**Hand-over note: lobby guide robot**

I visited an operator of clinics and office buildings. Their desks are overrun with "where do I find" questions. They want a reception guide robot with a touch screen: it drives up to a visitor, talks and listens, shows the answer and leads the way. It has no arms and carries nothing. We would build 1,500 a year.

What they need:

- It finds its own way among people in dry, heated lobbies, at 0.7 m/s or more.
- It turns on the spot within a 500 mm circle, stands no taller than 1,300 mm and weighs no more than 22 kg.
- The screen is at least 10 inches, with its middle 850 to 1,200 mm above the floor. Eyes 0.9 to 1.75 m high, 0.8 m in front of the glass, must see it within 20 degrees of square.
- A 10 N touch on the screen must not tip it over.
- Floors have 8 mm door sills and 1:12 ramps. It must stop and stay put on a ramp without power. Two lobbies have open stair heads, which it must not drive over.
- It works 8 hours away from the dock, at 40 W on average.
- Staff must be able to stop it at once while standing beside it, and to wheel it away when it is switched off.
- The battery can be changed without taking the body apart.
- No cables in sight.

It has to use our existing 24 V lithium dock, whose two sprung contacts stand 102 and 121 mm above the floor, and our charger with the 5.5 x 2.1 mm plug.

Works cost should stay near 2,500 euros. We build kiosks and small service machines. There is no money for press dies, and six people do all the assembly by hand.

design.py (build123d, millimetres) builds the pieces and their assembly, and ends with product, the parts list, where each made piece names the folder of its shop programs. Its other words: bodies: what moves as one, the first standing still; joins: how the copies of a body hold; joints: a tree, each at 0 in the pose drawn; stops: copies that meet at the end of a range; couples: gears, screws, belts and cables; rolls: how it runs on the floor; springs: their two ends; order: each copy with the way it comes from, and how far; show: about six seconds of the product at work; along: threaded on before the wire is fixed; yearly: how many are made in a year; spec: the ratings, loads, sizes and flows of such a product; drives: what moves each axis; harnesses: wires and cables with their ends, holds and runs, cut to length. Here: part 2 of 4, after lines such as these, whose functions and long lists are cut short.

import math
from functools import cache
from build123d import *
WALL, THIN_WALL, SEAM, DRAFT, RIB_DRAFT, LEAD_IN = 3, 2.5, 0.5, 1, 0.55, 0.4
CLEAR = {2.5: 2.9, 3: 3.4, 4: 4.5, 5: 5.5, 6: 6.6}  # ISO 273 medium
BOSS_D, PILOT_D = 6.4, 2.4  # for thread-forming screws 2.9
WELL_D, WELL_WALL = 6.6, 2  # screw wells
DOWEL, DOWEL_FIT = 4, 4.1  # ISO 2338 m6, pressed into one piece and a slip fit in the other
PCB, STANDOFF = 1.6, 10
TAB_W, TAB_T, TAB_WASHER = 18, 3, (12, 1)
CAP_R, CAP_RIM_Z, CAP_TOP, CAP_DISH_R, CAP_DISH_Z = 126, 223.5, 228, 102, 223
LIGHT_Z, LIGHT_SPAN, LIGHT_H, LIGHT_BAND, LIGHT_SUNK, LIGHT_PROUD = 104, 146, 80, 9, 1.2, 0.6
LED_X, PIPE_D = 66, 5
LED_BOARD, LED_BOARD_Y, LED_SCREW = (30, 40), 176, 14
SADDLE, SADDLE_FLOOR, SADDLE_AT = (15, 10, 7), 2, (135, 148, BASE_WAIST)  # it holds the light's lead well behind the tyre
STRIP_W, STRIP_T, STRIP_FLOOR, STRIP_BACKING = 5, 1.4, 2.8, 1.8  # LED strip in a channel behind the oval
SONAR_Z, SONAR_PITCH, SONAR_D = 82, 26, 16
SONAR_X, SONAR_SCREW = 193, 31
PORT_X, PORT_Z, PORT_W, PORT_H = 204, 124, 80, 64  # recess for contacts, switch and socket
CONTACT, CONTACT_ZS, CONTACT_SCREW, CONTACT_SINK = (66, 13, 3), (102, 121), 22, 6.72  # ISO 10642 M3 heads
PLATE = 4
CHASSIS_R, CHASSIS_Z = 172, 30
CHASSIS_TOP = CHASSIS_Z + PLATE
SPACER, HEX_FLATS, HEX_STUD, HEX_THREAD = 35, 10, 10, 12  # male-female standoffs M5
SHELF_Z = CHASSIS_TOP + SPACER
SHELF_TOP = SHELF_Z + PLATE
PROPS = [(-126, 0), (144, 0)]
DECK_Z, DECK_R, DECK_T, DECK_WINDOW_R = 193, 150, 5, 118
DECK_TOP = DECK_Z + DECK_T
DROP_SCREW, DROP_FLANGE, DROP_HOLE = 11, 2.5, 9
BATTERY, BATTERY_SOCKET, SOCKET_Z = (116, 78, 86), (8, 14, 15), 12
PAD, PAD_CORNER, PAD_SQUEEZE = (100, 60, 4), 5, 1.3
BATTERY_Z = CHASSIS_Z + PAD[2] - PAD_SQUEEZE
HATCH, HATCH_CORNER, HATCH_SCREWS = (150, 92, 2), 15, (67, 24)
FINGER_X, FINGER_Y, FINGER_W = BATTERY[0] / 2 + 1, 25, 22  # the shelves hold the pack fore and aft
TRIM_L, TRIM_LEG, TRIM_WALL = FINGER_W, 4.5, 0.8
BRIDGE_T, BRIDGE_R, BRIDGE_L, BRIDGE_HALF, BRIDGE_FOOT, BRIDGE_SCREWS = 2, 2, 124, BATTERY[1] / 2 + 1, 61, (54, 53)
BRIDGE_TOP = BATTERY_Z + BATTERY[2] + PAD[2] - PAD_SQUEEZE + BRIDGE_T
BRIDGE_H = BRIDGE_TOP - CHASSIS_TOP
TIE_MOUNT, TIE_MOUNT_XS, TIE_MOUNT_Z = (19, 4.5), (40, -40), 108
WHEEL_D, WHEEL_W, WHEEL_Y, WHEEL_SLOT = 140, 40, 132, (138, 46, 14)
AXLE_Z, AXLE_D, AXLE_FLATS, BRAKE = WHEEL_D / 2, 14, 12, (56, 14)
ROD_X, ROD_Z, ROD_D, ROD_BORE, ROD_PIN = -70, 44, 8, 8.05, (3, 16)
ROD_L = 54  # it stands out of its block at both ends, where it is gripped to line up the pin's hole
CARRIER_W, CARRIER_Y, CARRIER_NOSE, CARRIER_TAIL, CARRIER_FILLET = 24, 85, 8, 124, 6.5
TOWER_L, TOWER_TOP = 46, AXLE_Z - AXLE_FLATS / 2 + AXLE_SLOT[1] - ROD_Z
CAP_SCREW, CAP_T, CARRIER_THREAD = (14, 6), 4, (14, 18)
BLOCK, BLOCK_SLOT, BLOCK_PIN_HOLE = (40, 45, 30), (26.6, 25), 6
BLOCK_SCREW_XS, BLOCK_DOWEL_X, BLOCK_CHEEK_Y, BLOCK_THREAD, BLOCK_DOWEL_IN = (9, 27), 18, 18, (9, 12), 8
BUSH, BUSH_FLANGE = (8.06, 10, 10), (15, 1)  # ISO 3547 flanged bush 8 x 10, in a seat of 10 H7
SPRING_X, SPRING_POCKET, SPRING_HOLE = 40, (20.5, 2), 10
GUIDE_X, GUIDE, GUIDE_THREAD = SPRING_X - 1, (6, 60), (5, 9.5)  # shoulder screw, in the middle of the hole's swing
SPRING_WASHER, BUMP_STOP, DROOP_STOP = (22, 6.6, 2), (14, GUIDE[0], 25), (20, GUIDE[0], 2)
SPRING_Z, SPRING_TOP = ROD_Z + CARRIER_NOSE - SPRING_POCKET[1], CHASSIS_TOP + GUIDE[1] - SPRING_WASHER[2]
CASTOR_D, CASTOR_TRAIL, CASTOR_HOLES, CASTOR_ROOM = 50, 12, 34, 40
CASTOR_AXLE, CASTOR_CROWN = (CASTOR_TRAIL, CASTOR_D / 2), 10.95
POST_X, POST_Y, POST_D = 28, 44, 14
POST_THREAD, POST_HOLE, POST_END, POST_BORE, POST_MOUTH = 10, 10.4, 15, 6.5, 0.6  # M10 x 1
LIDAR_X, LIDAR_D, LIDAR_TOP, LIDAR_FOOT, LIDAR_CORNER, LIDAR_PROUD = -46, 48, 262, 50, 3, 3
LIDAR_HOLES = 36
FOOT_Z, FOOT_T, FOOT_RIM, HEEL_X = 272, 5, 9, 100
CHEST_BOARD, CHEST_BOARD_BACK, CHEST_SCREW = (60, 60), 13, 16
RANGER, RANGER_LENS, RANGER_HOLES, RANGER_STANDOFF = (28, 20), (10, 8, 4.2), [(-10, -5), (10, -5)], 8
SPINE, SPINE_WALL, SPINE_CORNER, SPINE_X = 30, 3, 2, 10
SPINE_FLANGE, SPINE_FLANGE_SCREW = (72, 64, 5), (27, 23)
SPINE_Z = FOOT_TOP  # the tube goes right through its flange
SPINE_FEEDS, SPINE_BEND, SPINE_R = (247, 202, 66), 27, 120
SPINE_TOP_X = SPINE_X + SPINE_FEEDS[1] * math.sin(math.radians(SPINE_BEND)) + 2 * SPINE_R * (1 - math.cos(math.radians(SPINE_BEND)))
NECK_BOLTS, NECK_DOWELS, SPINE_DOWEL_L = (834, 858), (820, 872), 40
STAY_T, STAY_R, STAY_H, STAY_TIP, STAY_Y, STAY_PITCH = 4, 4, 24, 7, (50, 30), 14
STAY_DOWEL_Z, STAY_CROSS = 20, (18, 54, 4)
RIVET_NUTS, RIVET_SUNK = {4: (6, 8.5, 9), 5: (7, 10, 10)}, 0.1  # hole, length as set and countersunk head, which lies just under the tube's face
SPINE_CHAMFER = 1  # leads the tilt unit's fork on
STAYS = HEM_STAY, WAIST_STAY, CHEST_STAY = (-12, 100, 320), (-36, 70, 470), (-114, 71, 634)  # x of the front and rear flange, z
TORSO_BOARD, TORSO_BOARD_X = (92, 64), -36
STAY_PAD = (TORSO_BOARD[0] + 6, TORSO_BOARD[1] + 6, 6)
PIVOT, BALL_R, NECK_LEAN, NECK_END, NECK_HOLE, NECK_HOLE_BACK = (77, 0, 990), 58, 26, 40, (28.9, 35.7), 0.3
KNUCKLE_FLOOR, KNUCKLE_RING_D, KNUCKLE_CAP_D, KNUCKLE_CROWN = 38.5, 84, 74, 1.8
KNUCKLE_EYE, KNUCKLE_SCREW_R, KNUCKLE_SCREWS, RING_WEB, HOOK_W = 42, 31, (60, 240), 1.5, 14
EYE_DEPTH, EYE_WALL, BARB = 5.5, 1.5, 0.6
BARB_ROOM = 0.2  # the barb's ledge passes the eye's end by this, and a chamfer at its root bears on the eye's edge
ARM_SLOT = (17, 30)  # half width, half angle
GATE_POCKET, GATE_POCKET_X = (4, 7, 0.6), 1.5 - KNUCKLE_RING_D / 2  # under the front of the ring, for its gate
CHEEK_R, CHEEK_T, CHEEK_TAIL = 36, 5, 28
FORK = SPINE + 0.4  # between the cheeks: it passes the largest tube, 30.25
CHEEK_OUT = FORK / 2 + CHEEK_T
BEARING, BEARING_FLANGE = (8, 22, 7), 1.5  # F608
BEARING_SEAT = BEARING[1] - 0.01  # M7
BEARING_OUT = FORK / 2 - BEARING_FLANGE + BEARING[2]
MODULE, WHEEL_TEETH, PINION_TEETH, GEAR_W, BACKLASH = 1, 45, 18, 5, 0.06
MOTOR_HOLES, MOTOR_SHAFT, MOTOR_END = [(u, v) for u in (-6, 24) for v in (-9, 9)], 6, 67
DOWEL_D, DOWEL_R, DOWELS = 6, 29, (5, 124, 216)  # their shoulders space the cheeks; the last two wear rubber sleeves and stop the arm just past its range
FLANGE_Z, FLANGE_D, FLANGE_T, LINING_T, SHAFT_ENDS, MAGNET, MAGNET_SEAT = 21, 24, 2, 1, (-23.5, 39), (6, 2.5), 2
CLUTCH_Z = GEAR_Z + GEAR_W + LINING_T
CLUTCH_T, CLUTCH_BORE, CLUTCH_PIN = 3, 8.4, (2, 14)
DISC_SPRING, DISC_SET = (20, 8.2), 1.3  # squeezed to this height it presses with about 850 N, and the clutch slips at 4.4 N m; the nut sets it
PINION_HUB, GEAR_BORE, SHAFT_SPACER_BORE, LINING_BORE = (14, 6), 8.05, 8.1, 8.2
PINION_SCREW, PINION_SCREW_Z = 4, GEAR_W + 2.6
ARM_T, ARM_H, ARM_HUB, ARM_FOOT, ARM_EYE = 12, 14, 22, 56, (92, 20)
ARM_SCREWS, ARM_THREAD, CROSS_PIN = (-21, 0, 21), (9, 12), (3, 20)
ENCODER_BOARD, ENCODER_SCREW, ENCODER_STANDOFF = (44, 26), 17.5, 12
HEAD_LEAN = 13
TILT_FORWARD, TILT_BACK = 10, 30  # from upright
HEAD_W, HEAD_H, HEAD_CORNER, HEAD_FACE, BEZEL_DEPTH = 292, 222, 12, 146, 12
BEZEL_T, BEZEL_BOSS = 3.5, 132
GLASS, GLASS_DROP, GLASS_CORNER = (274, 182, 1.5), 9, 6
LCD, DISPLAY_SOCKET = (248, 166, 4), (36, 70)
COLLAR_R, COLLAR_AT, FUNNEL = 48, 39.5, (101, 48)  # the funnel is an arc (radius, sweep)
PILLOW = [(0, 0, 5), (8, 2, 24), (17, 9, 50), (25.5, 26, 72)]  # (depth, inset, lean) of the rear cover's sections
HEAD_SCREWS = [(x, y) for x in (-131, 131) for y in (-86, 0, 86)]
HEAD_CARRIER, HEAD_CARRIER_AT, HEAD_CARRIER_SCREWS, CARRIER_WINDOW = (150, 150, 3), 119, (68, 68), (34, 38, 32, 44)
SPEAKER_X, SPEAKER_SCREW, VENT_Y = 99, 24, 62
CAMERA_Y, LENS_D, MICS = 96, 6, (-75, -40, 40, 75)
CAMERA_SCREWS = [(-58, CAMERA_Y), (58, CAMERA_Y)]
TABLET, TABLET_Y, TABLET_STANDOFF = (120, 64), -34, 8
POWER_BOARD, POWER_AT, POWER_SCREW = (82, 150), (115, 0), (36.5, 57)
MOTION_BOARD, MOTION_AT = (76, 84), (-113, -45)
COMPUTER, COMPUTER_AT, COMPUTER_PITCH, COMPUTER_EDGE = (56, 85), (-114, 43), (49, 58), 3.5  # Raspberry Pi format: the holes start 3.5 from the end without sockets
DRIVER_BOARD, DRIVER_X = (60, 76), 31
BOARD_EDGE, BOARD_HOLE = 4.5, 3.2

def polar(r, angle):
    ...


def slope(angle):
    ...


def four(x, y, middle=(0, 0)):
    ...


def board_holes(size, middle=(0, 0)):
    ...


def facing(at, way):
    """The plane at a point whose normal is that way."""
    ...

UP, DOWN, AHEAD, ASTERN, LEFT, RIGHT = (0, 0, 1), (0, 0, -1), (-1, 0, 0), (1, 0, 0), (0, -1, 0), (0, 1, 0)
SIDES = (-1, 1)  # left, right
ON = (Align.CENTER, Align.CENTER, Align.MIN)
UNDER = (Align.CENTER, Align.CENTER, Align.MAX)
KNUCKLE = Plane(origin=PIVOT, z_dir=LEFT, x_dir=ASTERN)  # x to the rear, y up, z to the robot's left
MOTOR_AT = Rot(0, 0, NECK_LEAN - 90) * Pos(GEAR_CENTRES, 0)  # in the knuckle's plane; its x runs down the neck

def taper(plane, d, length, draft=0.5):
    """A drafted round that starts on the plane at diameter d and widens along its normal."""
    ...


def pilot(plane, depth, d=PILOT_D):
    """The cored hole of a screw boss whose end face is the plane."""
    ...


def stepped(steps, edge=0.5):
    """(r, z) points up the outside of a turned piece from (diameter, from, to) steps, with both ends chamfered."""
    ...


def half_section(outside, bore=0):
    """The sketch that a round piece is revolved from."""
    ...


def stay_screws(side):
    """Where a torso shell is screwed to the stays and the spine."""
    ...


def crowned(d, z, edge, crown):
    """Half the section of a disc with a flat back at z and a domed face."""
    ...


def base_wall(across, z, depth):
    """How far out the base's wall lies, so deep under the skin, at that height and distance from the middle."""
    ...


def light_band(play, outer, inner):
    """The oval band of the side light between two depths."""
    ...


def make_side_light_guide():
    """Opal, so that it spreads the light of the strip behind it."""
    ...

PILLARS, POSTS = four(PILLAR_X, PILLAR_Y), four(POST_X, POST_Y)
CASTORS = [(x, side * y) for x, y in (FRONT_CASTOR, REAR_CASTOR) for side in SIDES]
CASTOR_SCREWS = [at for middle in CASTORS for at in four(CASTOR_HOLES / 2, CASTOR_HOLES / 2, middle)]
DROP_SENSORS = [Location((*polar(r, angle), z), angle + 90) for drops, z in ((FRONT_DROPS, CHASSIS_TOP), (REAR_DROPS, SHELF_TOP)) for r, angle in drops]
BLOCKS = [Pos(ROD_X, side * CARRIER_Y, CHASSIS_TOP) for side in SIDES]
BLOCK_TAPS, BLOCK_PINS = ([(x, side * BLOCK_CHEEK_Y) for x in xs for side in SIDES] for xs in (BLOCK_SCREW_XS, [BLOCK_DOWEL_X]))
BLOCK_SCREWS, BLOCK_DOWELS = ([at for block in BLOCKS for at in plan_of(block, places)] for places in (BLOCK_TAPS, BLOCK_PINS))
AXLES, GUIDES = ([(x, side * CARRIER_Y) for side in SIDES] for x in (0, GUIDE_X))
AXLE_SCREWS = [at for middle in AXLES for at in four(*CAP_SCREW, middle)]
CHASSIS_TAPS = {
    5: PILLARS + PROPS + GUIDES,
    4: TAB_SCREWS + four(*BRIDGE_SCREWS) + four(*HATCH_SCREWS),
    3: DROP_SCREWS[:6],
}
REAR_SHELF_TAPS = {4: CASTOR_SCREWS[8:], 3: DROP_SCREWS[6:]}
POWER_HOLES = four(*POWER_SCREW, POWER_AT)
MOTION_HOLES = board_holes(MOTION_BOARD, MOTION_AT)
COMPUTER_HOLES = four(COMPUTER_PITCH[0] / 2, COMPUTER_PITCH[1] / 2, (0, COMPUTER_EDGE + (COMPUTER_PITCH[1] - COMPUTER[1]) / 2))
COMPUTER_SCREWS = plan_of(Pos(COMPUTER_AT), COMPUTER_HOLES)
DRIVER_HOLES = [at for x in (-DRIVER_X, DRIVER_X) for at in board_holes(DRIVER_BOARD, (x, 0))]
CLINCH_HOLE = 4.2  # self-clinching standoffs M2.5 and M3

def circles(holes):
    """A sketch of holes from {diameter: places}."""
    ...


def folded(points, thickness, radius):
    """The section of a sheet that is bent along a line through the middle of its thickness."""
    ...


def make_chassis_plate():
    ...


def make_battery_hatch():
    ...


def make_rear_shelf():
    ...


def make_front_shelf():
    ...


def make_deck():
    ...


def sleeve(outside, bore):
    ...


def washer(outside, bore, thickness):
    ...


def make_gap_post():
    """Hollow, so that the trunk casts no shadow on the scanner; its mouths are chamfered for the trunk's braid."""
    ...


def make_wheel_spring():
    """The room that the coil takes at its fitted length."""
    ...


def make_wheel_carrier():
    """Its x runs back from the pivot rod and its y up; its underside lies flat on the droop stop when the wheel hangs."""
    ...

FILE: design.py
def make_pivot_block():
    """Straddles a carrier's nose, with a bush in each cheek; the carrier's pin is driven through the hole in its roof."""
    with BuildPart() as block:
        with BuildSketch():
            with Locations((BLOCK[0] / 2 - CARRIER_NOSE, 0)):
                RectangleRounded(*BLOCK[:2], 2)
            Circle(BLOCK_PIN_HOLE / 2, mode=Mode.SUBTRACT)
        extrude(amount=BLOCK[2])
        Box(2 * BLOCK[0], *BLOCK_SLOT, align=ON, mode=Mode.SUBTRACT)
        with Locations((0, 0, ROD_Z - CHASSIS_TOP)):
            Cylinder(BUSH[1] / 2, BLOCK[1], rotation=(90, 0, 0), mode=Mode.SUBTRACT)
        with Locations(BLOCK_TAPS):
            Cylinder(2, BLOCK_THREAD[0], align=ON, mode=Mode.SUBTRACT)
            Cylinder(1.65, BLOCK_THREAD[1], align=ON, mode=Mode.SUBTRACT)
        with Locations(BLOCK_PINS):
            Cylinder(DOWEL / 2 - 0.1, BLOCK_DOWEL_IN + 1, align=ON, mode=Mode.SUBTRACT)
            Cylinder(DOWEL / 2, BLOCK_DOWEL_IN, align=ON, mode=Mode.SUBTRACT)
            Cone(DOWEL / 2 + LEAD_IN, DOWEL / 2, LEAD_IN, align=ON, mode=Mode.SUBTRACT)
    return block.part


ROD_OUTSIDE = stepped([(ROD_D, -ROD_L / 2, ROD_L / 2)], 0.8)


def make_pivot_rod():
    """Pinned to one carrier, which holds it endways; it turns in the two bushes of that carrier's block."""
    with BuildPart() as rod:
        revolve(half_section(ROD_OUTSIDE), Axis.Z)
        Cylinder(ROD_PIN[0] / 2, ROD_PIN[1], rotation=(90, 0, 0), mode=Mode.SUBTRACT)
    return rod.part


def make_axle_cap():
    with BuildPart() as cap:
        with BuildSketch():
            RectangleRounded(TOWER_L, CARRIER_W, 3)
            add(circles({CLEAR[6]: four(*CAP_SCREW)}), mode=Mode.SUBTRACT)
        extrude(amount=CAP_T)
    return cap.part


def make_battery_bridge():
    wall, low, high = BRIDGE_HALF + BRIDGE_T / 2, BRIDGE_T / 2, BRIDGE_H - BRIDGE_T / 2
    with BuildPart() as bridge:
        with BuildSketch(Plane.YZ):
            add(folded([(-BRIDGE_FOOT, low), (-wall, low), (-wall, high), (wall, high), (wall, low), (BRIDGE_FOOT, low)], BRIDGE_T, BRIDGE_R))
        extrude(amount=BRIDGE_L / 2, both=True)
        extrude(circles({CLEAR[4]: four(*BRIDGE_SCREWS), CLINCH_HOLE: DRIVER_HOLES}), BRIDGE_H, mode=Mode.SUBTRACT)
    return bridge.part


def make_battery_pad():
    with BuildPart() as pad:
        with BuildSketch():
            RectangleRounded(*PAD[:2], PAD_CORNER)
        extrude(amount=PAD[2])
    return pad.part


def make_charging_contact():
    with BuildPart() as contact:
        with BuildSketch():
            SlotOverall(*CONTACT[:2])
        extrude(amount=CONTACT[2])
        with Locations((-CONTACT_SCREW, 0, CONTACT[2]), (CONTACT_SCREW, 0, CONTACT[2])):
            CounterSinkHole(CLEAR[3] / 2, CONTACT_SINK / 2, counter_sink_angle=90)
    return contact.part


# ---------------------------------------------------------------- frame of the torso

FLANGE_SCREWS = four(*SPINE_FLANGE_SCREW, (SPINE_X, 0))


def make_foot_plate():
    toe = POST_X + FOOT_RIM
    with BuildPart() as plate:
        with BuildSketch():
            with Locations(((HEEL_X - toe) / 2, 0)):
                RectangleRounded(HEEL_X + toe, 2 * (POST_Y + FOOT_RIM), FOOT_RIM)
            add(circles({POST_HOLE: POSTS, 5: FLANGE_SCREWS}), mode=Mode.SUBTRACT)
        extrude(amount=FOOT_T)
    return plate.part


def make_spine_flange():
    with BuildPart() as flange:
        with BuildSketch():
            RectangleRounded(*SPINE_FLANGE[:2], 6)
            RectangleRounded(SPINE + 0.2, SPINE + 0.2, SPINE_CORNER, mode=Mode.SUBTRACT)
            add(circles({CLEAR[5]: four(*SPINE_FLANGE_SCREW)}), mode=Mode.SUBTRACT)
        extrude(amount=SPINE_FLANGE[2])
    return flange.part


def spine_x(z):
    """The middle of the spine's lower two straights at that height."""
    return SPINE_X + max(z - SPINE_Z - SPINE_FEEDS[0] - SPINE_R * slope(SPINE_BEND / 2), 0) * slope(SPINE_BEND)


def stay_bolts(stay):
    return [(spine_x(stay[2]) + x, stay[2]) for x in (-STAY_PITCH / 2, STAY_PITCH / 2)]


def stay_dowels(stay):
    return [(spine_x(stay[2]), stay[2] + z) for z in (-STAY_DOWEL_Z, STAY_DOWEL_Z)]


SPINE_NUTS = {4: [at for stay in STAYS for at in stay_bolts(stay)], 5: [(SPINE_TOP_X, z) for z in NECK_BOLTS]}
SPINE_DOWELS = [at for stay in STAYS for at in stay_dowels(stay)] + [(SPINE_TOP_X, z) for z in NECK_DOWELS]


def rivet_seats(size):
    """The mouths of the rivet nuts' holes, looking into the tube."""
    return [facing((x, side * SPINE / 2, z), (0, -side, 0)) for side in SIDES for x, z in SPINE_NUTS[size]]


def make_spine():
    with BuildPart() as spine:
        with BuildLine(Plane.XZ) as path:
            run = Line((SPINE_X, SPINE_Z), (SPINE_X, SPINE_Z + SPINE_FEEDS[0]))
            for turn, feed in zip((-SPINE_BEND, SPINE_BEND), SPINE_FEEDS[1:]):
                bend = JernArc(run @ 1, run % 1, SPINE_R, turn)
                run = Line(bend @ 1, bend @ 1 + (bend % 1) * feed)
        with BuildSketch(Plane((SPINE_X, 0, SPINE_Z))):
            RectangleRounded(SPINE, SPINE, SPINE_CORNER)
            Rectangle(SPINE - 2 * SPINE_WALL, SPINE - 2 * SPINE_WALL, mode=Mode.SUBTRACT)
        sweep(path=path.wire())
        chamfer(spine.faces().sort_by(Axis.Z)[-1].outer_wire().edges(), SPINE_CHAMFER)
        with BuildSketch(Plane.XZ):
            add(circles({DOWEL: SPINE_DOWELS, **{RIVET_NUTS[size][0]: places for size, places in SPINE_NUTS.items()}}))
        extrude(amount=SPINE, both=True, mode=Mode.SUBTRACT)
        for size, (hole, _, head) in RIVET_NUTS.items():
            with Locations(rivet_seats(size)):
                Cone(head / 2 + RIVET_SUNK, hole / 2, (head - hole) / 2 + RIVET_SUNK, align=ON, mode=Mode.SUBTRACT)
        with Locations(facing(stay_screws(1)[-1], AHEAD)):
            Cylinder(2, SPINE_WALL, align=ON, mode=Mode.SUBTRACT)
    return spine.part


TORSO_HOLES = board_holes(TORSO_BOARD, (TORSO_BOARD_X, 0))


def stay_holes(sizes, board):
    """{diameter: places} in a stay's web."""
    level = lambda places: [(x, z - sizes[2]) for x, z in places]
    return {CLEAR[4]: level(stay_bolts(sizes)), DOWEL_FIT: level(stay_dowels(sizes)), **({CLINCH_HOLE: TORSO_HOLES} if board else {})}


def stay(sizes, board):
    """A channel that sits on two dowels on the spine's side and carries both torso shells."""
    front, rear, web = sizes[0] + STAY_T / 2, sizes[1] - STAY_T / 2, (SPINE + STAY_T) / 2
    with BuildPart() as channel:
        with BuildSketch():
            add(folded([(front, STAY_Y[0] + STAY_TIP), (front, web), (rear, web), (rear, STAY_Y[1] + STAY_TIP)], STAY_T, STAY_R))
        extrude(amount=STAY_H / 2, both=True)
        with BuildSketch(Plane.XZ.offset(-SPINE / 2)):
            with Locations((spine_x(sizes[2]), 0)):
                RectangleRounded(*STAY_CROSS)
            if board:
                with Locations((TORSO_BOARD_X, 0)):
                    RectangleRounded(*STAY_PAD)
        extrude(amount=-STAY_T)
        with BuildSketch(Plane.XZ.offset(-SPINE / 2)):
            add(circles(stay_holes(sizes, board)))
        extrude(amount=-STAY_T, mode=Mode.SUBTRACT)
        for x, y, d in ((front, STAY_Y[0], CLEAR[5]), (rear, STAY_Y[1], 4)):
            with Locations(facing((x, y, 0), ASTERN)):
                Cylinder(d / 2, STAY_T, mode=Mode.SUBTRACT)
    return channel.part


def make_hem_stay():
    return stay(HEM_STAY, False)


def make_waist_stay():
    return stay(WAIST_STAY, False)


def make_chest_stay():
    return stay(CHEST_STAY, True)


# ---------------------------------------------------------------- tilt drive

CHEEK_BOLTS, CHEEK_PINS = ([(SPINE_TOP_X - PIVOT[0], z - PIVOT[2]) for z in heights] for heights in (NECK_BOLTS, NECK_DOWELS))
MOTOR_SCREWS = [tuple((MOTOR_AT * Pos(at)).position)[:2] for at in MOTOR_HOLES]
ENCODER_SCREWS = [polar(r, NECK_LEAN) for r in (-ENCODER_SCREW, ENCODER_SCREW)]
SHELL_SCREWS = [polar(KNUCKLE_SCREW_R, angle) for angle in KNUCKLE_SCREWS]
DOWEL_PLACES = [polar(DOWEL_R, angle) for angle in DOWELS]
CHEEK_SEATS = {BEARING_SEAT: [(0, 0)], DOWEL: DOWEL_PLACES}
CHEEK_DOWEL_OUTSIDE = stepped([(DOWEL + 0.03, 0, CHEEK_T), (DOWEL_D, CHEEK_T, CHEEK_T + FORK), (DOWEL + 0.03, CHEEK_T + FORK, 2 * CHEEK_OUT)], LEAD_IN)


def cheek(holes, inside):
    """One side of the neck bracket; the bearing seat is 22 M7 for an F608. Its seats are led in from the inside face."""
    knee = Vector(CHEEK_BOLTS[0][0], -CHEEK_BOLTS[0][0] / slope(NECK_LEAN))
    half, mitre, foot = Vector(polar(CHEEK_TAIL / 2, NECK_LEAN)), Vector(1, slope(NECK_LEAN / 2)) * CHEEK_TAIL / 2, CHEEK_PINS[0][1] - 8
    with BuildPart() as plate:
        with BuildSketch() as outline:
            Circle(CHEEK_R)
            Polygon(-half, knee - mitre, (knee.X - mitre.X, foot), (knee.X + mitre.X, foot), knee + mitre, half, align=None)
            fillet(outline.vertices().filter_by(lambda v: v.Y < -1), 5)
            add(circles({CLEAR[5]: CHEEK_BOLTS, DOWEL_FIT: CHEEK_PINS, 3: SHELL_SCREWS, **CHEEK_SEATS}), mode=Mode.SUBTRACT)
            add(circles(holes), mode=Mode.SUBTRACT)
        extrude(amount=CHEEK_T)
        mouths = plate.edges().filter_by(GeomType.CIRCLE).group_by(Axis.Z)[inside]
        chamfer(mouths.filter_by(lambda edge: any(abs(2 * edge.radius - d) < 0.001 for d in CHEEK_SEATS)), LEAD_IN)
    return plate.part


def make_motor_cheek():
    return cheek({CLEAR[3]: MOTOR_SCREWS, 9: [tuple(MOTOR_AT.position)[:2]]}, inside=0)


def make_encoder_cheek():
    return cheek({CLINCH_HOLE: ENCODER_SCREWS}, inside=-1)


def make_cheek_dowel():
    return sleeve(CHEEK_DOWEL_OUTSIDE, 0)


SHAFT_THREAD_FROM, CLUTCH_PIN_Z = CLUTCH_Z + CLUTCH_T, CLUTCH_Z + CLUTCH_T / 2
SHAFT_OUTSIDE = stepped([(BEARING[0], SHAFT_ENDS[0], BEARING_OUT), (11, BEARING_OUT, FLANGE_Z), (FLANGE_D, FLANGE_Z, FLANGE_Z + FLANGE_T), (BEARING[0], FLANGE_Z + FLANGE_T, SHAFT_ENDS[1])], 0.5)


def make_tilt_shaft():
    """Its flange is one face of the slip clutch, its left end is threaded M8 x 1, and its right end holds the encoder's magnet."""
    with BuildPart() as shaft:
        revolve(half_section(SHAFT_OUTSIDE), Axis.Z)
        with Locations((0, 0, SHAFT_ENDS[0])):
            Cylinder(MAGNET[0] / 2 + 0.05, MAGNET_SEAT, align=ON, mode=Mode.SUBTRACT)
        for pin, z in ((CROSS_PIN, 0), (CLUTCH_PIN, CLUTCH_PIN_Z)):
            with Locations((0, 0, z)):
                Cylinder(pin[0] / 2, pin[1], rotation=(90, 0, 0), mode=Mode.SUBTRACT)
    return shaft.part


SHAFT_SPACER_OUTSIDE = stepped([(11, 0, BEARING_OUT - BEARING[2] - ARM_T / 2 - 0.1)], 0.3)


def make_shaft_spacer():
    return sleeve(SHAFT_SPACER_OUTSIDE, SHAFT_SPACER_BORE)


def make_clutch_lining():
    return washer(FLANGE_D, LINING_BORE, LINING_T)


def make_clutch_plate():
    """The clutch's second face; its slot rides on a pin through the shaft, so that no torque reaches the nut."""
    with BuildPart() as plate:
        with BuildSketch():
            Circle(FLANGE_D / 2)
            Circle(CLUTCH_BORE / 2, mode=Mode.SUBTRACT)
            RectangleRounded(CLUTCH_PIN[0] + 0.3, CLUTCH_PIN[1] + 1, 0.5, mode=Mode.SUBTRACT)
        extrude(amount=CLUTCH_T)
    return plate.part


def gear_outline(teeth):
    """Involute teeth of 20 degrees, one on +x."""
    pitch = MODULE * teeth / 2
    base, root, tip = pitch * math.cos(math.radians(20)), pitch - 1.25 * MODULE, pitch + MODULE
    unwound = lambda r: math.degrees(math.tan(a := math.acos(min(base / r, 1))) - a)
    half = lambda r: 90 / teeth - math.degrees(BACKLASH / 2 / pitch) + unwound(pitch) - unwound(r)
    radii = [root + (tip - root) * k / 5 for k in range(6)]
    with BuildSketch() as outline:
        with BuildLine():
            for at in (360 * k / teeth for k in range(teeth)):
                for side in (-1, 1):
                    Spline([polar(r, at + side * half(r)) for r in radii])
                CenterArc((0, 0), tip, at - half(tip), 2 * half(tip))
                CenterArc((0, 0), root, at + half(root), 360 / teeth - 2 * half(root))
        make_face()
    return outline.sketch


def make_tilt_gear():
    with BuildPart() as gear:
        extrude(gear_outline(WHEEL_TEETH), GEAR_W, dir=UP)
        Hole(GEAR_BORE / 2)
    return gear.part


def make_tilt_pinion():
    with BuildPart() as pinion:
        extrude(gear_outline(PINION_TEETH), GEAR_W, dir=UP)
        Cylinder(PINION_HUB[0] / 2, GEAR_W + PINION_HUB[1], align=ON)
        Hole(MOTOR_SHAFT / 2)
        with Locations(facing((0, 0, PINION_SCREW_Z), ASTERN)):
            Cylinder(PINION_SCREW / 2, PINION_HUB[0], align=ON, mode=Mode.SUBTRACT)
    return pinion.part


def make_head_arm():
    """Its x runs from the shaft to the head carrier."""
    with BuildPart() as arm:
        with BuildSketch() as outline:
            Circle(ARM_HUB / 2)
            half = [(0, ARM_H / 2), (BALL_R + 6, ARM_H / 2), (HEAD_CARRIER_AT - 16, ARM_FOOT / 2), (HEAD_CARRIER_AT, ARM_FOOT / 2)]
            Polygon(*((x, -y) for x, y in half), *half[::-1], align=None)
            fillet(outline.vertices().filter_by_position(Axis.X, 1, HEAD_CARRIER_AT - 1), 8)
            add(circles({BEARING[0]: [(0, 0)], ARM_EYE[1]: [(ARM_EYE[0], 0)]}), mode=Mode.SUBTRACT)
        extrude(amount=ARM_T / 2, both=True)
        Cylinder(CROSS_PIN[0] / 2, ARM_HUB + 2, rotation=(90, 0, 0), mode=Mode.SUBTRACT)
        with Locations([facing((HEAD_CARRIER_AT, y, 0), AHEAD) for y in ARM_SCREWS]):
            Cylinder(2, ARM_THREAD[0], align=ON, mode=Mode.SUBTRACT)
            Cylinder(1.65, ARM_THREAD[1], align=ON, mode=Mode.SUBTRACT)
    return arm.part


# ---------------------------------------------------------------- knuckle and head


def ball_half(depth, bottom):
    """Half the section of the knuckle's flat-sided ball, so deep under its skin."""
    with BuildSketch(Plane.XZ) as section:
        Circle(BALL_R - depth)
        with Locations((0, bottom)):
            Rectangle(BALL_R + 1, KNUCKLE_FLOOR - depth - bottom, align=Align.MIN, mode=Mode.INTERSECT)
    return section.sketch


def make_left_knuckle_shell():
    wells = [facing((x, y, CHEEK_OUT), UP) for x, y in SHELL_SCREWS]
    middle = 180 - (TILT_BACK - TILT_FORWARD) / 2
    with BuildPart() as shell:
        revolve(ball_half(0, SEAM / 2), Axis.Z)
        revolve(ball_half(THIN_WALL, 0), Axis.Z, mode=Mode.SUBTRACT)
        add(taper(Plane.XY.offset(KNUCKLE_FLOOR - EYE_DEPTH), KNUCKLE_EYE + 2 * EYE_WALL, EYE_DEPTH - 1, DRAFT))
        add(taper(facing((0, 0, KNUCKLE_FLOOR), DOWN), KNUCKLE_EYE, EYE_DEPTH + 1), mode=Mode.SUBTRACT)
        with BuildSketch(Plane(origin=(0, 0, 0), x_dir=polar(1, NECK_LEAN), z_dir=polar(1, NECK_LEAN - 90)).offset(NECK_END)):
            with Locations((NECK_HOLE_BACK, 0)):
                Ellipse(*NECK_HOLE)
        extrude(amount=BALL_R, mode=Mode.SUBTRACT)
        with BuildSketch():  # way out for the head arm
            Polygon((0, 0), polar(2 * BALL_R, middle - ARM_SLOT[1]), polar(2 * BALL_R, middle + ARM_SLOT[1]), align=None)
        extrude(amount=ARM_SLOT[0], taper=3, mode=Mode.SUBTRACT)
        with Locations((GATE_POCKET_X, 0, KNUCKLE_FLOOR)):
            Box(*GATE_POCKET, align=UNDER, mode=Mode.SUBTRACT)
        add([taper(seat, WELL_D + 2 * WELL_WALL - 1, KNUCKLE_FLOOR - CHEEK_OUT - 1, DRAFT) for seat in wells])
        add([taper(seat.offset(WELL_WALL), WELL_D, BALL_R, DRAFT) for seat in wells], mode=Mode.SUBTRACT)
        add([taper(seat, CLEAR[3], WELL_WALL) for seat in wells], mode=Mode.SUBTRACT)
    return shell.part


def make_right_knuckle_shell():
    with BuildPart() as shell:
        mirror(make_left_knuckle_shell(), Plane.XY)
    return shell.part


def make_knuckle_ring():
    """Tinted trim, not lit, round the knuckle cap, which traps its web."""
    inner = KNUCKLE_CAP_D / 2 + 0.45
    with BuildPart() as ring:
        with BuildSketch(Plane.XZ):
            Polygon((KNUCKLE_EYE / 2 + 1, 0), (KNUCKLE_RING_D / 2, 0), (KNUCKLE_RING_D / 2 - 1.5, 2.6), (inner + 0.1, 2.6), (inner, RING_WEB), (KNUCKLE_EYE / 2 + 1.1, RING_WEB), align=None)
        revolve(axis=Axis.Z)
    return ring.part


def make_knuckle_cap():
    hook, catch = KNUCKLE_EYE / 2 - 0.1, -EYE_DEPTH - BARB_ROOM
    with BuildPart() as cap:
        with BuildSketch(Plane.YZ):  # two snap hooks
            barb = (hook - 0.2, catch - 1.9), (hook + BARB, catch - 0.5), (hook + BARB, catch), (hook + BARB / 2, catch), (hook, catch + 2 * BARB_ROOM)
            Polygon((hook - 1, RING_WEB), (hook - 0.85, catch - 1.9), *barb, (hook, RING_WEB), align=None)
        revolve(axis=Axis.Z)
        Box(KNUCKLE_CAP_D, HOOK_W, 20, mode=Mode.INTERSECT)
        revolve(crowned(KNUCKLE_CAP_D, RING_WEB, 1.8, KNUCKLE_CROWN), Axis.Z)
    return cap.part


COVER_RIM = HEAD_FACE - BEZEL_DEPTH - SEAM
BEZEL_BACK = HEAD_FACE - BEZEL_T


def cover_body(depth):
    """The head's rear cover as a solid, so deep under its skin: a pillow that runs into a funnel round the knuckle."""
    with BuildPart() as body:
        for back, inset, lean in PILLOW:
            inward, forward = polar(depth, lean)
            if back == PILLOW[-1][0]:
                inward, forward = depth * slope(45 - lean / 2), depth
            with BuildSketch(Plane.XY.offset(COVER_RIM - back + forward)):
                RectangleRounded(HEAD_W - 2 * (inset + inward), HEAD_H - 2 * (inset + inward), HEAD_CORNER - inward)
        loft()
        with BuildSketch(Plane.XZ):
            with BuildLine():
                flare = JernArc((COLLAR_R - depth, COLLAR_AT), polar(1, 87), FUNNEL[0] + depth, -FUNNEL[1])
                Polyline(flare @ 1, (0, (flare @ 1).Y), (0, COLLAR_AT), flare @ 0)
            make_face()
        revolve(axis=Axis.Z)
    return body.part


COVER_BOSSES = four(*HEAD_CARRIER_SCREWS) + four(SPEAKER_X, SPEAKER_SCREW)


def make_head_cover():
    floor = COVER_RIM - PILLOW[-1][0] + THIN_WALL
    wells = [facing((x, y, BEZEL_BOSS), DOWN) for x, y in HEAD_SCREWS]
    bosses = [facing((x, y, HEAD_CARRIER_AT), DOWN) for x, y in COVER_BOSSES]
    with BuildPart() as cover:
        add([taper(seat, WELL_D + 2 * WELL_WALL - 1, 30, DRAFT) for seat in wells])
        add(cover_body(THIN_WALL / 2), mode=Mode.INTERSECT)
        add(cover_body(0) - cover_body(THIN_WALL))
        add([taper(seat.offset(WELL_WALL), WELL_D, 30, DRAFT) for seat in wells], mode=Mode.SUBTRACT)
        add([taper(seat, CLEAR[3], WELL_WALL) for seat in wells], mode=Mode.SUBTRACT)
        add([taper(boss, BOSS_D, HEAD_CARRIER_AT - floor + 1) for boss in bosses])
        add([pilot(boss, HEAD_CARRIER_AT - floor) for boss in bosses], mode=Mode.SUBTRACT)
        with BuildSketch(Plane.XY.offset(floor)):
            with Locations((-SPEAKER_X, 0), (SPEAKER_X, 0)):
                with GridLocations(5, 0, 5, 1):
                    SlotOverall(28, 2, rotation=90)
            with Locations(four(SPEAKER_X, VENT_Y)):
                with GridLocations(5, 0, 5, 1):
                    SlotOverall(20, 2, rotation=90)
        extrude(amount=-THIN_WALL, mode=Mode.SUBTRACT)
    return cover.part

def make_bezel():
    bosses = [facing((x, y, BEZEL_BOSS), UP) for x, y in HEAD_SCREWS + CAMERA_SCREWS]
    with BuildPart() as bezel:
        with BuildSketch(Plane.XY.offset(HEAD_FACE - BEZEL_DEPTH)):
            RectangleRounded(HEAD_W, HEAD_H, HEAD_CORNER)
        extrude(amount=BEZEL_DEPTH, taper=2)
        fillet(bezel.faces().sort_by(Axis.Z)[-1].edges(), 2)
        with BuildSketch(Plane.XY.offset(HEAD_FACE - BEZEL_DEPTH)):
            RectangleRounded(HEAD_W - 2 * THIN_WALL, HEAD_H - 2 * THIN_WALL, HEAD_CORNER - THIN_WALL)
        extrude(amount=BEZEL_DEPTH - BEZEL_T, taper=2, mode=Mode.SUBTRACT)
        with BuildSketch(Plane((0, -GLASS_DROP, HEAD_FACE))):
            RectangleRounded(GLASS[0] + 1, GLASS[1] + 1, GLASS_CORNER + 0.5)
        extrude(amount=-GLASS[2], mode=Mode.SUBTRACT)
        with BuildSketch(Plane.XY.offset(HEAD_FACE)):
            with Locations((0, -GLASS_DROP)):
                RectangleRounded(LCD[0] + 3, LCD[1] + 3, 2)
            add(circles({LENS_D + 0.4: [(0, CAMERA_Y)], 1.5: [(x, CAMERA_Y) for x in MICS]}))
        extrude(amount=-BEZEL_T, mode=Mode.SUBTRACT)
        add([taper(boss, BOSS_D, BEZEL_BACK - BEZEL_BOSS) for boss in bosses])
        add([pilot(boss, BEZEL_BACK - BEZEL_BOSS) for boss in bosses], mode=Mode.SUBTRACT)
    return bezel.part


TABLET_HOLES = board_holes(TABLET, (0, TABLET_Y))


def make_head_carrier():
    with BuildPart() as carrier:
        with BuildSketch():
            RectangleRounded(*HEAD_CARRIER[:2], 8)
            add(circles({CLEAR[4]: [(0, y) for y in ARM_SCREWS], CLEAR[3]: four(*HEAD_CARRIER_SCREWS), CLINCH_HOLE: TABLET_HOLES}), mode=Mode.SUBTRACT)
            with Locations(four(*CARRIER_WINDOW[:2])):
                RectangleRounded(*CARRIER_WINDOW[2:], 8, mode=Mode.SUBTRACT)
        extrude(amount=HEAD_CARRIER[2])
    return carrier.part


# ---------------------------------------------------------------- bare boards

# Size, holes and corner radius
POWER_OUTLINE = (POWER_BOARD, four(*POWER_SCREW))
LED_OUTLINE = (LED_BOARD, [(0, -LED_SCREW), (0, LED_SCREW)])
CHEST_OUTLINE = (CHEST_BOARD, [(-CHEST_SCREW, 0), (CHEST_SCREW, 0)], CHEST_BOARD[0] / 2 - 2)
ENCODER_OUTLINE = (ENCODER_BOARD, [(-ENCODER_SCREW, 0), (ENCODER_SCREW, 0)], 6)


def bare_board(size, holes=None, corner=3):
    with BuildPart() as board:
        with BuildSketch():
            RectangleRounded(*size, corner)
            add(circles({BOARD_HOLE: holes or board_holes(size)}), mode=Mode.SUBTRACT)
        extrude(amount=PCB)
    return board.part


def make_power_board():
    return bare_board(*POWER_OUTLINE)


def make_motion_board():
    return bare_board(MOTION_BOARD)


def make_wheel_driver_board():
    return bare_board(DRIVER_BOARD)


def make_torso_board():
    return bare_board(TORSO_BOARD)


def make_side_light_board():
    return bare_board(*LED_OUTLINE)


def make_chest_board():
    return bare_board(*CHEST_OUTLINE)


def make_encoder_board():
    return bare_board(*ENCODER_OUTLINE)


# ---------------------------------------------------------------- bought parts, to their outer sizes

CAP_HEADS = {4: (7, 4), 5: (8.5, 5), 6: (10, 6)}  # ISO 4762
BUTTON_HEADS = {2.5: (4.7, 1.5), 3: (5.7, 1.65), 4: (7.6, 2.2), 5: (9.5, 2.75)}  # ISO 7380


def screw(outside, key):
    with BuildPart() as piece:
        revolve(half_section(outside), Axis.Z)
        with BuildSketch(Plane.XY.offset(outside[-1][1])):
            RegularPolygon(key / 2, 6, major_radius=False)
        extrude(amount=-key / 2, mode=Mode.SUBTRACT)
    return piece.part


def shank(d, length):
    return [(0.38 * d, -length), (d / 2, 0.12 * d - length), (d / 2, 0)]


@cache
def make_cap_screw(d, length):
    across, high = CAP_HEADS[d]
    return screw([*shank(d, length), (across / 2, 0), (across / 2, 0.9 * high), (0.45 * across, high)], d - 1)


@cache
def make_button_screw(d, length):
    across, high = BUTTON_HEADS[d]
    return screw([*shank(d, length), (across / 2, 0), (across / 2, 0.15 * high), (0.42 * across, 0.55 * high), (0.23 * across, high)], 0.6 * d)


@cache
def make_tapping_screw(length=9.5):
    return screw([(0.3, -length), (1.45, 2.3 - length), (1.45, 0), (2.75, 0), (2.75, 1.4), (1.8, 2.4)], 2)


@cache
def make_shell_screw():
    return screw([(0.4, -16), (2.1, -12.6), (2.1, 0), (4, 0), (4, 2), (2.6, 3.5)], 3)


@cache
def make_tab_screw():
    """z = 0 lies under its captive washer."""
    (across, high), (washer_d, seat) = BUTTON_HEADS[4], TAB_WASHER
    return screw([*shank(4, TAB_T + PLATE), (washer_d / 2, 0), (washer_d / 2, seat), (across / 2, seat), (0.42 * across, seat + 0.55 * high), (0.23 * across, seat + high)], 2.5)


def make_spring_guide():
    """A shoulder screw; z = 0 is its shoulder."""
    (d, length), (across, high) = GUIDE, (10, 4.5)
    return screw([*shank(*GUIDE_THREAD), (d / 2, 0), (d / 2, length), (across / 2, length), (across / 2, length + high)], 3)


def make_pivot_bush():
    return sleeve(stepped([(BUSH_FLANGE[0], -BUSH_FLANGE[1], 0), (BUSH[1], 0, BUSH[2] - BUSH_FLANGE[1])], 0.3), BUSH[0])


def make_contact_screw():
    return screw([*shank(3, 12)[:2], (1.5, -1.86), (CONTACT_SINK / 2, 0)], 2)


@cache
def make_nut(d, flats, high):
    with BuildPart() as nut:
        with BuildSketch():
            RegularPolygon(flats / 2, 6, major_radius=False)
            Circle(d / 2, mode=Mode.SUBTRACT)
        extrude(amount=high)
        revolve(half_section([(flats / 2, 0), (flats / 2 + 0.8 * high, high / 2), (flats / 2, high)]), Axis.Z, mode=Mode.INTERSECT)
    return nut.part


@cache
def make_standoff(d, length):
    return washer(CLINCH_HOLE, d, length)  # self-clinching; the head that sinks into the sheet is left off


@cache
def make_hex_standoff(length):
    with BuildPart() as standoff:
        with BuildSketch():
            RegularPolygon(HEX_FLATS / 2, 6, major_radius=False)
        extrude(amount=length)
        revolve(half_section(shank(5, HEX_STUD)), Axis.Z)
        with Locations((0, 0, length)):
            Cylinder(2.5, HEX_THREAD, align=UNDER, mode=Mode.SUBTRACT)
    return standoff.part


@cache
def make_rivet_nut(d):
    hole, length, head = RIVET_NUTS[d]
    return sleeve([(head / 2, 0), (hole / 2, (head - hole) / 2), (hole / 2, length)], d)  # the bulge behind the wall is left off


def make_pin(d, length):
    return sleeve(stepped([(d, 0, length)], d / 10), 0)


def make_tie_mount():
    side, high = TIE_MOUNT
    with BuildPart() as mount:
        Box(side, side, 1.5, align=ON)
        Box(6, 9, high, align=ON)
        with Locations((0, 0, 1.5)):
            Box(6, 5, 1.8, align=ON, mode=Mode.SUBTRACT)
    return mount.part


def make_tie_saddle():
    with BuildPart() as saddle:
        Box(*SADDLE, align=ON)
        Hole(CLEAR[3] / 2)
        with Locations((0, 0, SADDLE_FLOOR)):
            Cylinder(WELL_D / 2, SADDLE[2], align=ON, mode=Mode.SUBTRACT)
        with Locations((0, 0, SADDLE[2] - 1)):
            Box(5, SADDLE[1], 1.5, align=UNDER, mode=Mode.SUBTRACT)
    return saddle.part


def make_side_light_strip():
    return light_band(STRIP_W - LIGHT_BAND, STRIP_FLOOR - STRIP_T, STRIP_FLOOR - 0.1)  # a plain band as high as its lamps


def make_disc_spring():
    return washer(*DISC_SPRING, DISC_SET)  # a flat ring of the cone's squeezed height


def make_bearing_outer():
    return sleeve(stepped([(25, 0, BEARING_FLANGE), (BEARING[1], BEARING_FLANGE, BEARING[2])], 0.3), 12.6)


def make_hub_stator():
    """z runs outward along the axle from the middle of the tyre; the two flats are level."""
    inner = CARRIER_Y - CARRIER_W / 2 - WHEEL_Y
    with BuildPart() as stator:
        revolve(half_section(stepped([(AXLE_D, inner, inner + CARRIER_W), (17, inner + CARRIER_W, -12), (96, -12, 12), (17, 12, 17)])), Axis.Z)
        with Locations((0, 0, -WHEEL_W / 2)):
            Cylinder(BRAKE[0] / 2, BRAKE[1], align=UNDER)
        with Locations((0, -AXLE_FLATS / 2 - 1, inner), (0, AXLE_FLATS / 2 + 1, inner)):
            Box(AXLE_D, 2, CARRIER_W, align=ON, mode=Mode.SUBTRACT)
    return stator.part


def make_hub_wheel():
    tyre, half = WHEEL_D / 2, WHEEL_W / 2
    with BuildPart() as wheel:
        with BuildSketch(Plane.XZ) as section:
            Polygon((8.55, 1 - half), (55, 1 - half), (56, -half), (tyre, -half), (tyre, half), (56, half), (55, half - 1), (0, half - 1), (0, 17.1), (8.55, 17.1), (8.55, 12.1), (48.5, 12.1), (48.5, -12.1), (8.55, -12.1), align=None)
            fillet(section.vertices().group_by(Axis.X)[-1], 8)
            with Locations((tyre, -6), (tyre, 6)):
                Rectangle(4, 2, mode=Mode.SUBTRACT)
        revolve(axis=Axis.Z)
    return wheel.part


def make_castor_plate():
    """z = 0 is the face that lies on the shelf."""
    with BuildPart() as plate:
        with BuildSketch():
            RectangleRounded(CASTOR_HOLES + 10, CASTOR_HOLES + 10, 5)
            add(circles({CLEAR[4]: four(CASTOR_HOLES / 2, CASTOR_HOLES / 2)}), mode=Mode.SUBTRACT)
        extrude(amount=-2)
        revolve(half_section(stepped([(14, -13, -11), (8, -11, -7), (30, -7, -1)])), Axis.Z)
    return plate.part


def make_castor_fork():
    crown, axle = SHELF_Z - CASTOR_CROWN, CASTOR_AXLE
    with BuildPart() as fork:
        with BuildSketch(Plane.XZ):
            Polygon((-10, crown), (axle[0] - 6, axle[1] - 2), (axle[0] + 6, axle[1]), (10, crown), align=None)
            with Locations(axle):
                Circle(7)
        extrude(amount=12, both=True)
        Box(100, 20, 200, mode=Mode.SUBTRACT)
        with Locations((axle[0], 0, axle[1])):
            Cylinder(3, 24, rotation=(90, 0, 0))
        with Locations((0, 0, crown)):
            add(washer(32, 8.1, 3.9))
    return fork.part


def make_castor_wheel():
    with BuildPart() as wheel:
        Cylinder(CASTOR_D / 2, 18)
        fillet(wheel.edges().filter_by(GeomType.CIRCLE), 5)
        Cylinder(6, 19.8)
        Hole(3.05)
    return wheel.part


def make_battery():
    with BuildPart() as battery:
        Box(*BATTERY, align=ON)
        fillet(battery.edges(), 4)
        with Locations(((BATTERY[0] + BATTERY_SOCKET[0]) / 2, 0, SOCKET_Z)):
            Box(*BATTERY_SOCKET, align=ON)
    return battery.part


def make_edge_trim():
    """Keeps a shelf's edge off the battery."""
    with BuildPart() as trim:
        with BuildSketch(Plane.XZ):
            with Locations((-TRIM_WALL, 0)):
                RectangleRounded(TRIM_LEG + TRIM_WALL, PLATE + 2 * TRIM_WALL, TRIM_WALL / 2, align=(Align.MIN, Align.CENTER))
            Rectangle(TRIM_LEG, PLATE, align=(Align.MIN, Align.CENTER), mode=Mode.SUBTRACT)
        extrude(amount=TRIM_L / 2, both=True)
    return trim.part


def make_lidar():
    foot, top = CAP_DISH_Z + LIDAR_PROUD - DECK_TOP, LIDAR_TOP - DECK_TOP
    with BuildPart() as lidar:
        with BuildSketch():
            RectangleRounded(LIDAR_FOOT, LIDAR_FOOT, LIDAR_CORNER)
        extrude(amount=foot)
        revolve(half_section(stepped([(LIDAR_D, 1, foot + 10), (LIDAR_D - 2, foot + 10, foot + 12), (LIDAR_D, foot + 12, top)], 1.5)), Axis.Z)
        extrude(circles({3: four(LIDAR_HOLES / 2, LIDAR_HOLES / 2)}), 6, mode=Mode.SUBTRACT)
    return lidar.part


def module(size, holes, blocks, thickness=PCB):
    """A bought board or flange with its fixing holes and the blocks (x, y, z, length, width, height) that stand on it."""
    with BuildPart() as unit:
        with BuildSketch():
            RectangleRounded(*size, 3)
            add(circles(holes), mode=Mode.SUBTRACT)
        extrude(amount=thickness)
        for block in blocks:
            with Locations(block[:3]):
                Box(*block[3:], align=ON)
    return unit.part


def make_computer():
    fins = [(x, 0, PCB + 3, 1.5, 32, 9) for x in range(-14, 15, 4)]
    return module(COMPUTER, {2.7: COMPUTER_HOLES}, [(0, 0, PCB, 32, 32, 3), *fins, (0, -34, PCB, 18, 6, 7), (0, 25, PCB, 13, 5, 6), (-9, 36, PCB, 15, 13, 13), (9, 36, PCB, 14, 13, 7)])


def make_tablet_computer():
    fins = [(x, -6, PCB + 2, 1.5, 30, 5) for x in range(-18, 19, 4)]
    sockets = [(x, TABLET[1] / 2 - 4, PCB, wide, 8, 6) for x, wide in ((-34, 13), (12, 11), (36, 22))] + [(x * (TABLET[0] / 2 - 4), -6, PCB, 8, 9, 6) for x in (-1, 1)]
    return module(TABLET, {3.2: board_holes(TABLET)}, [(0, -6, PCB, 40, 30, 2), *fins, *sockets])


def make_drop_sensor():
    return module((2 * DROP_SCREW + 8, 11), {3.2: [(-DROP_SCREW, 0), (DROP_SCREW, 0)]}, [(0, 0, 2, 13, 11, 10), (0, 0, -2, 7, 4, 2)], DROP_FLANGE)


def make_ranger():
    """It looks square to its board; leaning with the belly window, it sees the floor from 466 ahead of the robot's middle onward."""
    return module(RANGER, {3.2: RANGER_HOLES}, [(0, 0, PCB, *RANGER_LENS), (0, 7, -5, 12, 5, 5)])


def make_sonar():
    with BuildPart() as sonar:
        add(module((2 * SONAR_SCREW + 8, 20), {3.2: [(-SONAR_SCREW, 0), (SONAR_SCREW, 0)]}, [(0, 0, -5, 12, 8, 5)]))
        with Locations((-SONAR_PITCH / 2, 0, PCB), (SONAR_PITCH / 2, 0, PCB)):
            Cylinder(SONAR_D / 2, 13, align=ON)
    return sonar.part


def make_camera_bar():
    gap = BEZEL_BACK - BEZEL_BOSS
    with BuildPart() as bar:
        add(module((164, 13), {3.2: [(x, 0) for x, y in CAMERA_SCREWS]}, [(0, 0, PCB, 12, 12, gap - 2), (20, -2.5, PCB, 11, 8, 5), *((x, 0, PCB, 6, 6, gap) for x in MICS)]))
        Cylinder(LENS_D / 2, PCB + gap + BEZEL_T - 0.5, align=ON)
    return bar.part


def make_speaker():
    return module((28, 2 * SPEAKER_SCREW + 8), {3.2: [(0, -SPEAKER_SCREW), (0, SPEAKER_SCREW)]}, [(0, 0, -8.3, 28, 38, 8.3), (0, 0, 2, 18, 22, 5)], 2)


def make_display():
    with BuildPart() as display:
        with BuildSketch():
            RectangleRounded(*GLASS[:2], GLASS_CORNER)
        extrude(amount=GLASS[2])
        Box(*LCD, align=UNDER)
        with Locations((*DISPLAY_SOCKET, -LCD[2])):
            Box(22, 8, 4, align=UNDER)
    return display.part


def make_rocker_switch():
    with BuildPart() as switch:
        Box(21, 15, 2, align=ON)
        Box(19, 12.7, 11, align=UNDER)
        with Locations((-3.5, 0), (3.5, 0)):
            Box(0.8, 4.8, 17.1, align=UNDER)
        with BuildSketch(Plane.XZ):
            Polygon((-8.3, 2), (8.3, 2), (8.3, 3), (-8.3, 5), align=None)
        extrude(amount=5, both=True)
    return switch.part


def make_charging_socket():
    with BuildPart() as socket:
        revolve(half_section(stepped([(6.5, -13, -8), (8, -8, 0), (10, 0, 2)], 0.2)), Axis.Z)
        with Locations((0, 0, -7)):
            add(washer(5.7, 2, 9), mode=Mode.SUBTRACT)
    return socket.part


def make_stop_button():
    with BuildPart() as button:
        revolve(half_section(stepped([(14, -26, -12), (16, -12, 0), (22, 0, 5), (14, 5, 14), (30, 14, 24)], 2)), Axis.Z)
        with Locations((-8, 0), (8, 0)):
            Box(1.1, 16, 12, align=UNDER, mode=Mode.SUBTRACT)
    return button.part


def make_tilt_motor():
    """Worm gearmotor: z along the output shaft from the mounting face, x toward the motor."""
    with BuildPart() as motor:
        with Locations((8, 0, 0)):
            Box(46, 32, 28, align=UNDER)
        fillet(motor.edges().filter_by(Axis.Z), 4)
        with Locations(facing((31, 0, -SPINE / 2), ASTERN)):
            Cylinder(14, MOTOR_END - 31, align=ON)
        extrude(circles({3: MOTOR_HOLES}), -7, mode=Mode.SUBTRACT)
        revolve(half_section(stepped([(6.1, -24.1, -18.1), (22.2, -18.1, -9.9), (6.1, -9.9, 1)])), Axis.Z, mode=Mode.SUBTRACT)
    return motor.part


def make_tilt_motor_shaft():
    with BuildPart() as shaft:
        revolve(half_section(stepped([(MOTOR_SHAFT, -24, -18), (22, -18, -10), (MOTOR_SHAFT - 0.02, -10, 20)])), Axis.Z)
        with Locations((MOTOR_SHAFT / 2, 0, 6)):
            Box(1, MOTOR_SHAFT, 20, align=ON, mode=Mode.SUBTRACT)
    return shaft.part


# ---------------------------------------------------------------- places


def spots(places, z, way=UP, frame=Plane.XY):
    """A location at each (x, y) of a frame, at that height, looking up or down."""
    return [frame.location * facing((x, y, z), way).location for x, y in places]


def spot(at, way=UP):
    return facing(at, way).location


STANCE = Rot(0, 0, 90)
HUBS = [spot((0, side * WHEEL_Y, AXLE_Z), (0, side, 0)) for side in SIDES]
RODS = [spot((ROD_X, side * CARRIER_Y, ROD_Z), LEFT) for side in SIDES]
SPRING_SEATS = [Vector(SPRING_X, side * CARRIER_Y, SPRING_Z) for side in SIDES]
TIE_MOUNTS = [facing((x, side * (BRIDGE_HALF + BRIDGE_T), TIE_MOUNT_Z), (0, side, 0)) for x, side in zip(TIE_MOUNT_XS, SIDES)]
DECK_MOUNT = Plane(origin=(0, -CARRIER_Y, DECK_Z), x_dir=RIGHT, z_dir=DOWN)
SADDLES = [facing((SADDLE_AT[0], side * SADDLE_AT[1], SADDLE_AT[2]), (0, -side, 0)) for side in SIDES]
FLANKS = [Rot(0, 0, 0), Rot(0, 0, 180)]
CHEEKS = [KNUCKLE.location, KNUCKLE.location * Rot(180, 0, 0)]
AXLE_CAP_Z = AXLE_Z + AXLE_FLATS / 2
BOARD_Z, DRIVER_Z = SHELF_Z + STANDOFF, BRIDGE_TOP - BRIDGE_T + STANDOFF
LED_PLANES = [facing((LED_X, side * (LED_BOARD_Y - PCB), LIGHT_Z), (0, side, 0)) for side in SIDES]
SONAR_PLANE = facing((PCB - SONAR_X, 0, SONAR_Z), AHEAD)
TORSO_PLANE = facing((TORSO_BOARD_X, SPINE / 2 + STANDOFF, CHEST_STAY[2]), RIGHT)
ARM = KNUCKLE.location * Rot(0, 0, 180 - HEAD_LEAN)
MOTOR = KNUCKLE.location * MOTOR_AT
TABLET_Z = HEAD_CARRIER_AT + TABLET_STANDOFF
RING_X, RING_T = PORT_X - WALL - 2.4, 0.8  # ring terminals between two nuts
PIPE_Y = LED_BOARD_Y + 5
PIPE_L = round(base_wall(LED_X, LIGHT_Z, 0) - PIPE_Y + 1)

if __name__ == "__main__":
    side_light, side_light_board, driver_board = make_side_light_guide(), make_side_light_board(), make_wheel_driver_board()
    carrier, axle_cap, hub_stator, hub_wheel, light_strip = make_wheel_carrier(), make_axle_cap(), make_hub_stator(), make_hub_wheel(), make_side_light_strip()
    castor_plate, castor_fork, castor_wheel, tapping_screw = make_castor_plate(), make_castor_fork(), make_castor_wheel(), make_tapping_screw()
    assembly = Compound(children=[
        Location((0, 0, CHASSIS_Z)) * make_chassis_plate(),  # Chassis plate-1
        *[at * make_drop_sensor() for at in DROP_SENSORS],  # Drop sensor
        *[at * make_button_screw(3, 6) for at in spots(CHASSIS_TAPS[3], CHASSIS_TOP + DROP_FLANGE) + spots(REAR_SHELF_TAPS[3], SHELF_TOP + DROP_FLANGE)],  # Sensor screw
        *[Location((0, 0, z)) * make_battery_pad() for z in (CHASSIS_Z, BRIDGE_TOP - BRIDGE_T - PAD[2])],  # Battery pad
        Location((0, 0, BATTERY_Z)) * make_battery(),  # Battery-1
        Location((0, 0, CHASSIS_Z - HATCH[2])) * make_battery_hatch(),  # Battery hatch-1
        *[at * make_button_screw(4, 6) for at in spots(four(*HATCH_SCREWS), CHASSIS_Z - HATCH[2], DOWN)],  # Hatch screw
        Location((0, 0, CHASSIS_TOP)) * make_battery_bridge(),  # Battery bridge-1
        *[at * make_button_screw(4, 6) for at in spots(four(*BRIDGE_SCREWS), CHASSIS_TOP + BRIDGE_T)],  # Bridge screw
        *[at.location * make_tie_mount() for at in (*TIE_MOUNTS, DECK_MOUNT)],  # Tie mount
        *[at * make_pivot_block() for at in BLOCKS],  # Pivot block
        *[at * spot((0, side * BLOCK_SLOT[0] / 2, ROD_Z - CHASSIS_TOP), (0, side, 0)) * make_pivot_bush() for at in BLOCKS for side in SIDES],  # Pivot bush
        *[at * make_pin(DOWEL, PLATE + BLOCK_DOWEL_IN) for at in spots(BLOCK_DOWELS, CHASSIS_Z)],  # Block dowel
        *[at * make_cap_screw(4, 12) for at in spots(BLOCK_SCREWS, CHASSIS_Z, DOWN)],  # Block screw
        *[at * make_pivot_rod() for at in RODS],  # Pivot rod
        *[at * carrier for at in RODS],  # Wheel carrier
        *[spot((ROD_X, side * CARRIER_Y, ROD_Z - ROD_PIN[1] / 2)) * make_pin(*ROD_PIN) for side in SIDES],  # Carrier pin
        *[at * washer(*DROOP_STOP) for at in spots(GUIDES, CHASSIS_TOP)],  # Droop stop
        *[spot(at) * make_wheel_spring() for at in SPRING_SEATS],  # Wheel spring
        *[at * make_spring_guide() for at in spots(GUIDES, CHASSIS_TOP)],  # Spring guide screw
        *[at * washer(*SPRING_WASHER) for at in spots(GUIDES, SPRING_TOP)],  # Seat washer
        *[at * washer(*BUMP_STOP) for at in spots(GUIDES, SPRING_TOP, DOWN)],  # Bump stop
        *[at * make_nut(GUIDE_THREAD[0], 8, 4.7) for at in spots(GUIDES, CHASSIS_Z, DOWN)],  # Guide lock nut
        *[at * hub_stator for at in HUBS],  # Hub motor
        *[at * hub_wheel for at in HUBS],  # Drive wheel
        *[at * axle_cap for at in spots(AXLES, AXLE_CAP_Z)],  # Axle cap
        *[at * make_cap_screw(6, 16) for at in spots(AXLE_SCREWS, AXLE_CAP_Z + CAP_T)],  # Axle screw
        *[at * make_hex_standoff(SPACER) for at in spots(PILLARS + PROPS, CHASSIS_TOP)],  # Shelf spacer
        Location((0, 0, SHELF_Z), 180) * make_front_shelf(),  # Front shelf-1
        Location((0, 0, SHELF_Z)) * make_rear_shelf(),  # Rear shelf-1
        *[flank * Location((FINGER_X, side * FINGER_Y, SHELF_Z + PLATE / 2)) * make_edge_trim() for flank in FLANKS[::-1] for side in SIDES],  # Edge trim
        *[at * castor_plate for at in spots(CASTORS, SHELF_Z)],  # Castor plate
        *[at * castor_fork for at in spots(CASTORS, 0)],  # Castor fork
        *[spot((x + CASTOR_TRAIL, y, CASTOR_D / 2), RIGHT) * castor_wheel for x, y in CASTORS],  # Castor wheel
        *[at * make_button_screw(4, 6) for at in spots(CASTOR_SCREWS, SHELF_Z - 2, DOWN)],  # Castor screw
        *[at * make_hex_standoff(DECK_Z - SHELF_TOP) for at in spots(PILLARS, SHELF_TOP)],  # Deck pillar
        *[at * make_button_screw(5, 12) for at in spots(PROPS, SHELF_TOP)],  # Shelf screw
        *[at * make_standoff(3, STANDOFF) for at in spots(MOTION_HOLES + POWER_HOLES, SHELF_Z) + spots(DRIVER_HOLES, BRIDGE_TOP - BRIDGE_T) + spots(board_holes(TORSO_BOARD), -STANDOFF, UP, TORSO_PLANE)],  # Standoff
        *[at * make_standoff(2.5, STANDOFF) for at in spots(COMPUTER_SCREWS, SHELF_Z)],  # Computer standoff
        Location((*MOTION_AT, BOARD_Z)) * make_motion_board(),  # Motion board-1
        Location((*POWER_AT, BOARD_Z)) * make_power_board(),  # Power board-1
        *[flank * Location((DRIVER_X, 0, DRIVER_Z)) * driver_board for flank in FLANKS],  # Wheel driver board
        Location((*COMPUTER_AT, BOARD_Z)) * make_computer(),  # Navigation computer-1
        *[at * make_button_screw(3, 6) for at in spots(MOTION_HOLES + POWER_HOLES, BOARD_Z + PCB) + spots(DRIVER_HOLES, DRIVER_Z + PCB) + spots(board_holes(TORSO_BOARD), PCB, UP, TORSO_PLANE)],  # Board screw
        *[at * make_button_screw(2.5, 6) for at in spots(COMPUTER_SCREWS, BOARD_Z + PCB)],  # Computer screw
        Location((0, 0, DECK_Z)) * make_deck(),  # Deck-1
        *[at * make_cap_screw(5, 12) for at in spots(PILLARS, DECK_TOP)],  # Deck screw
        *[at * make_gap_post() for at in spots(POSTS, DECK_TOP)],  # Gap post
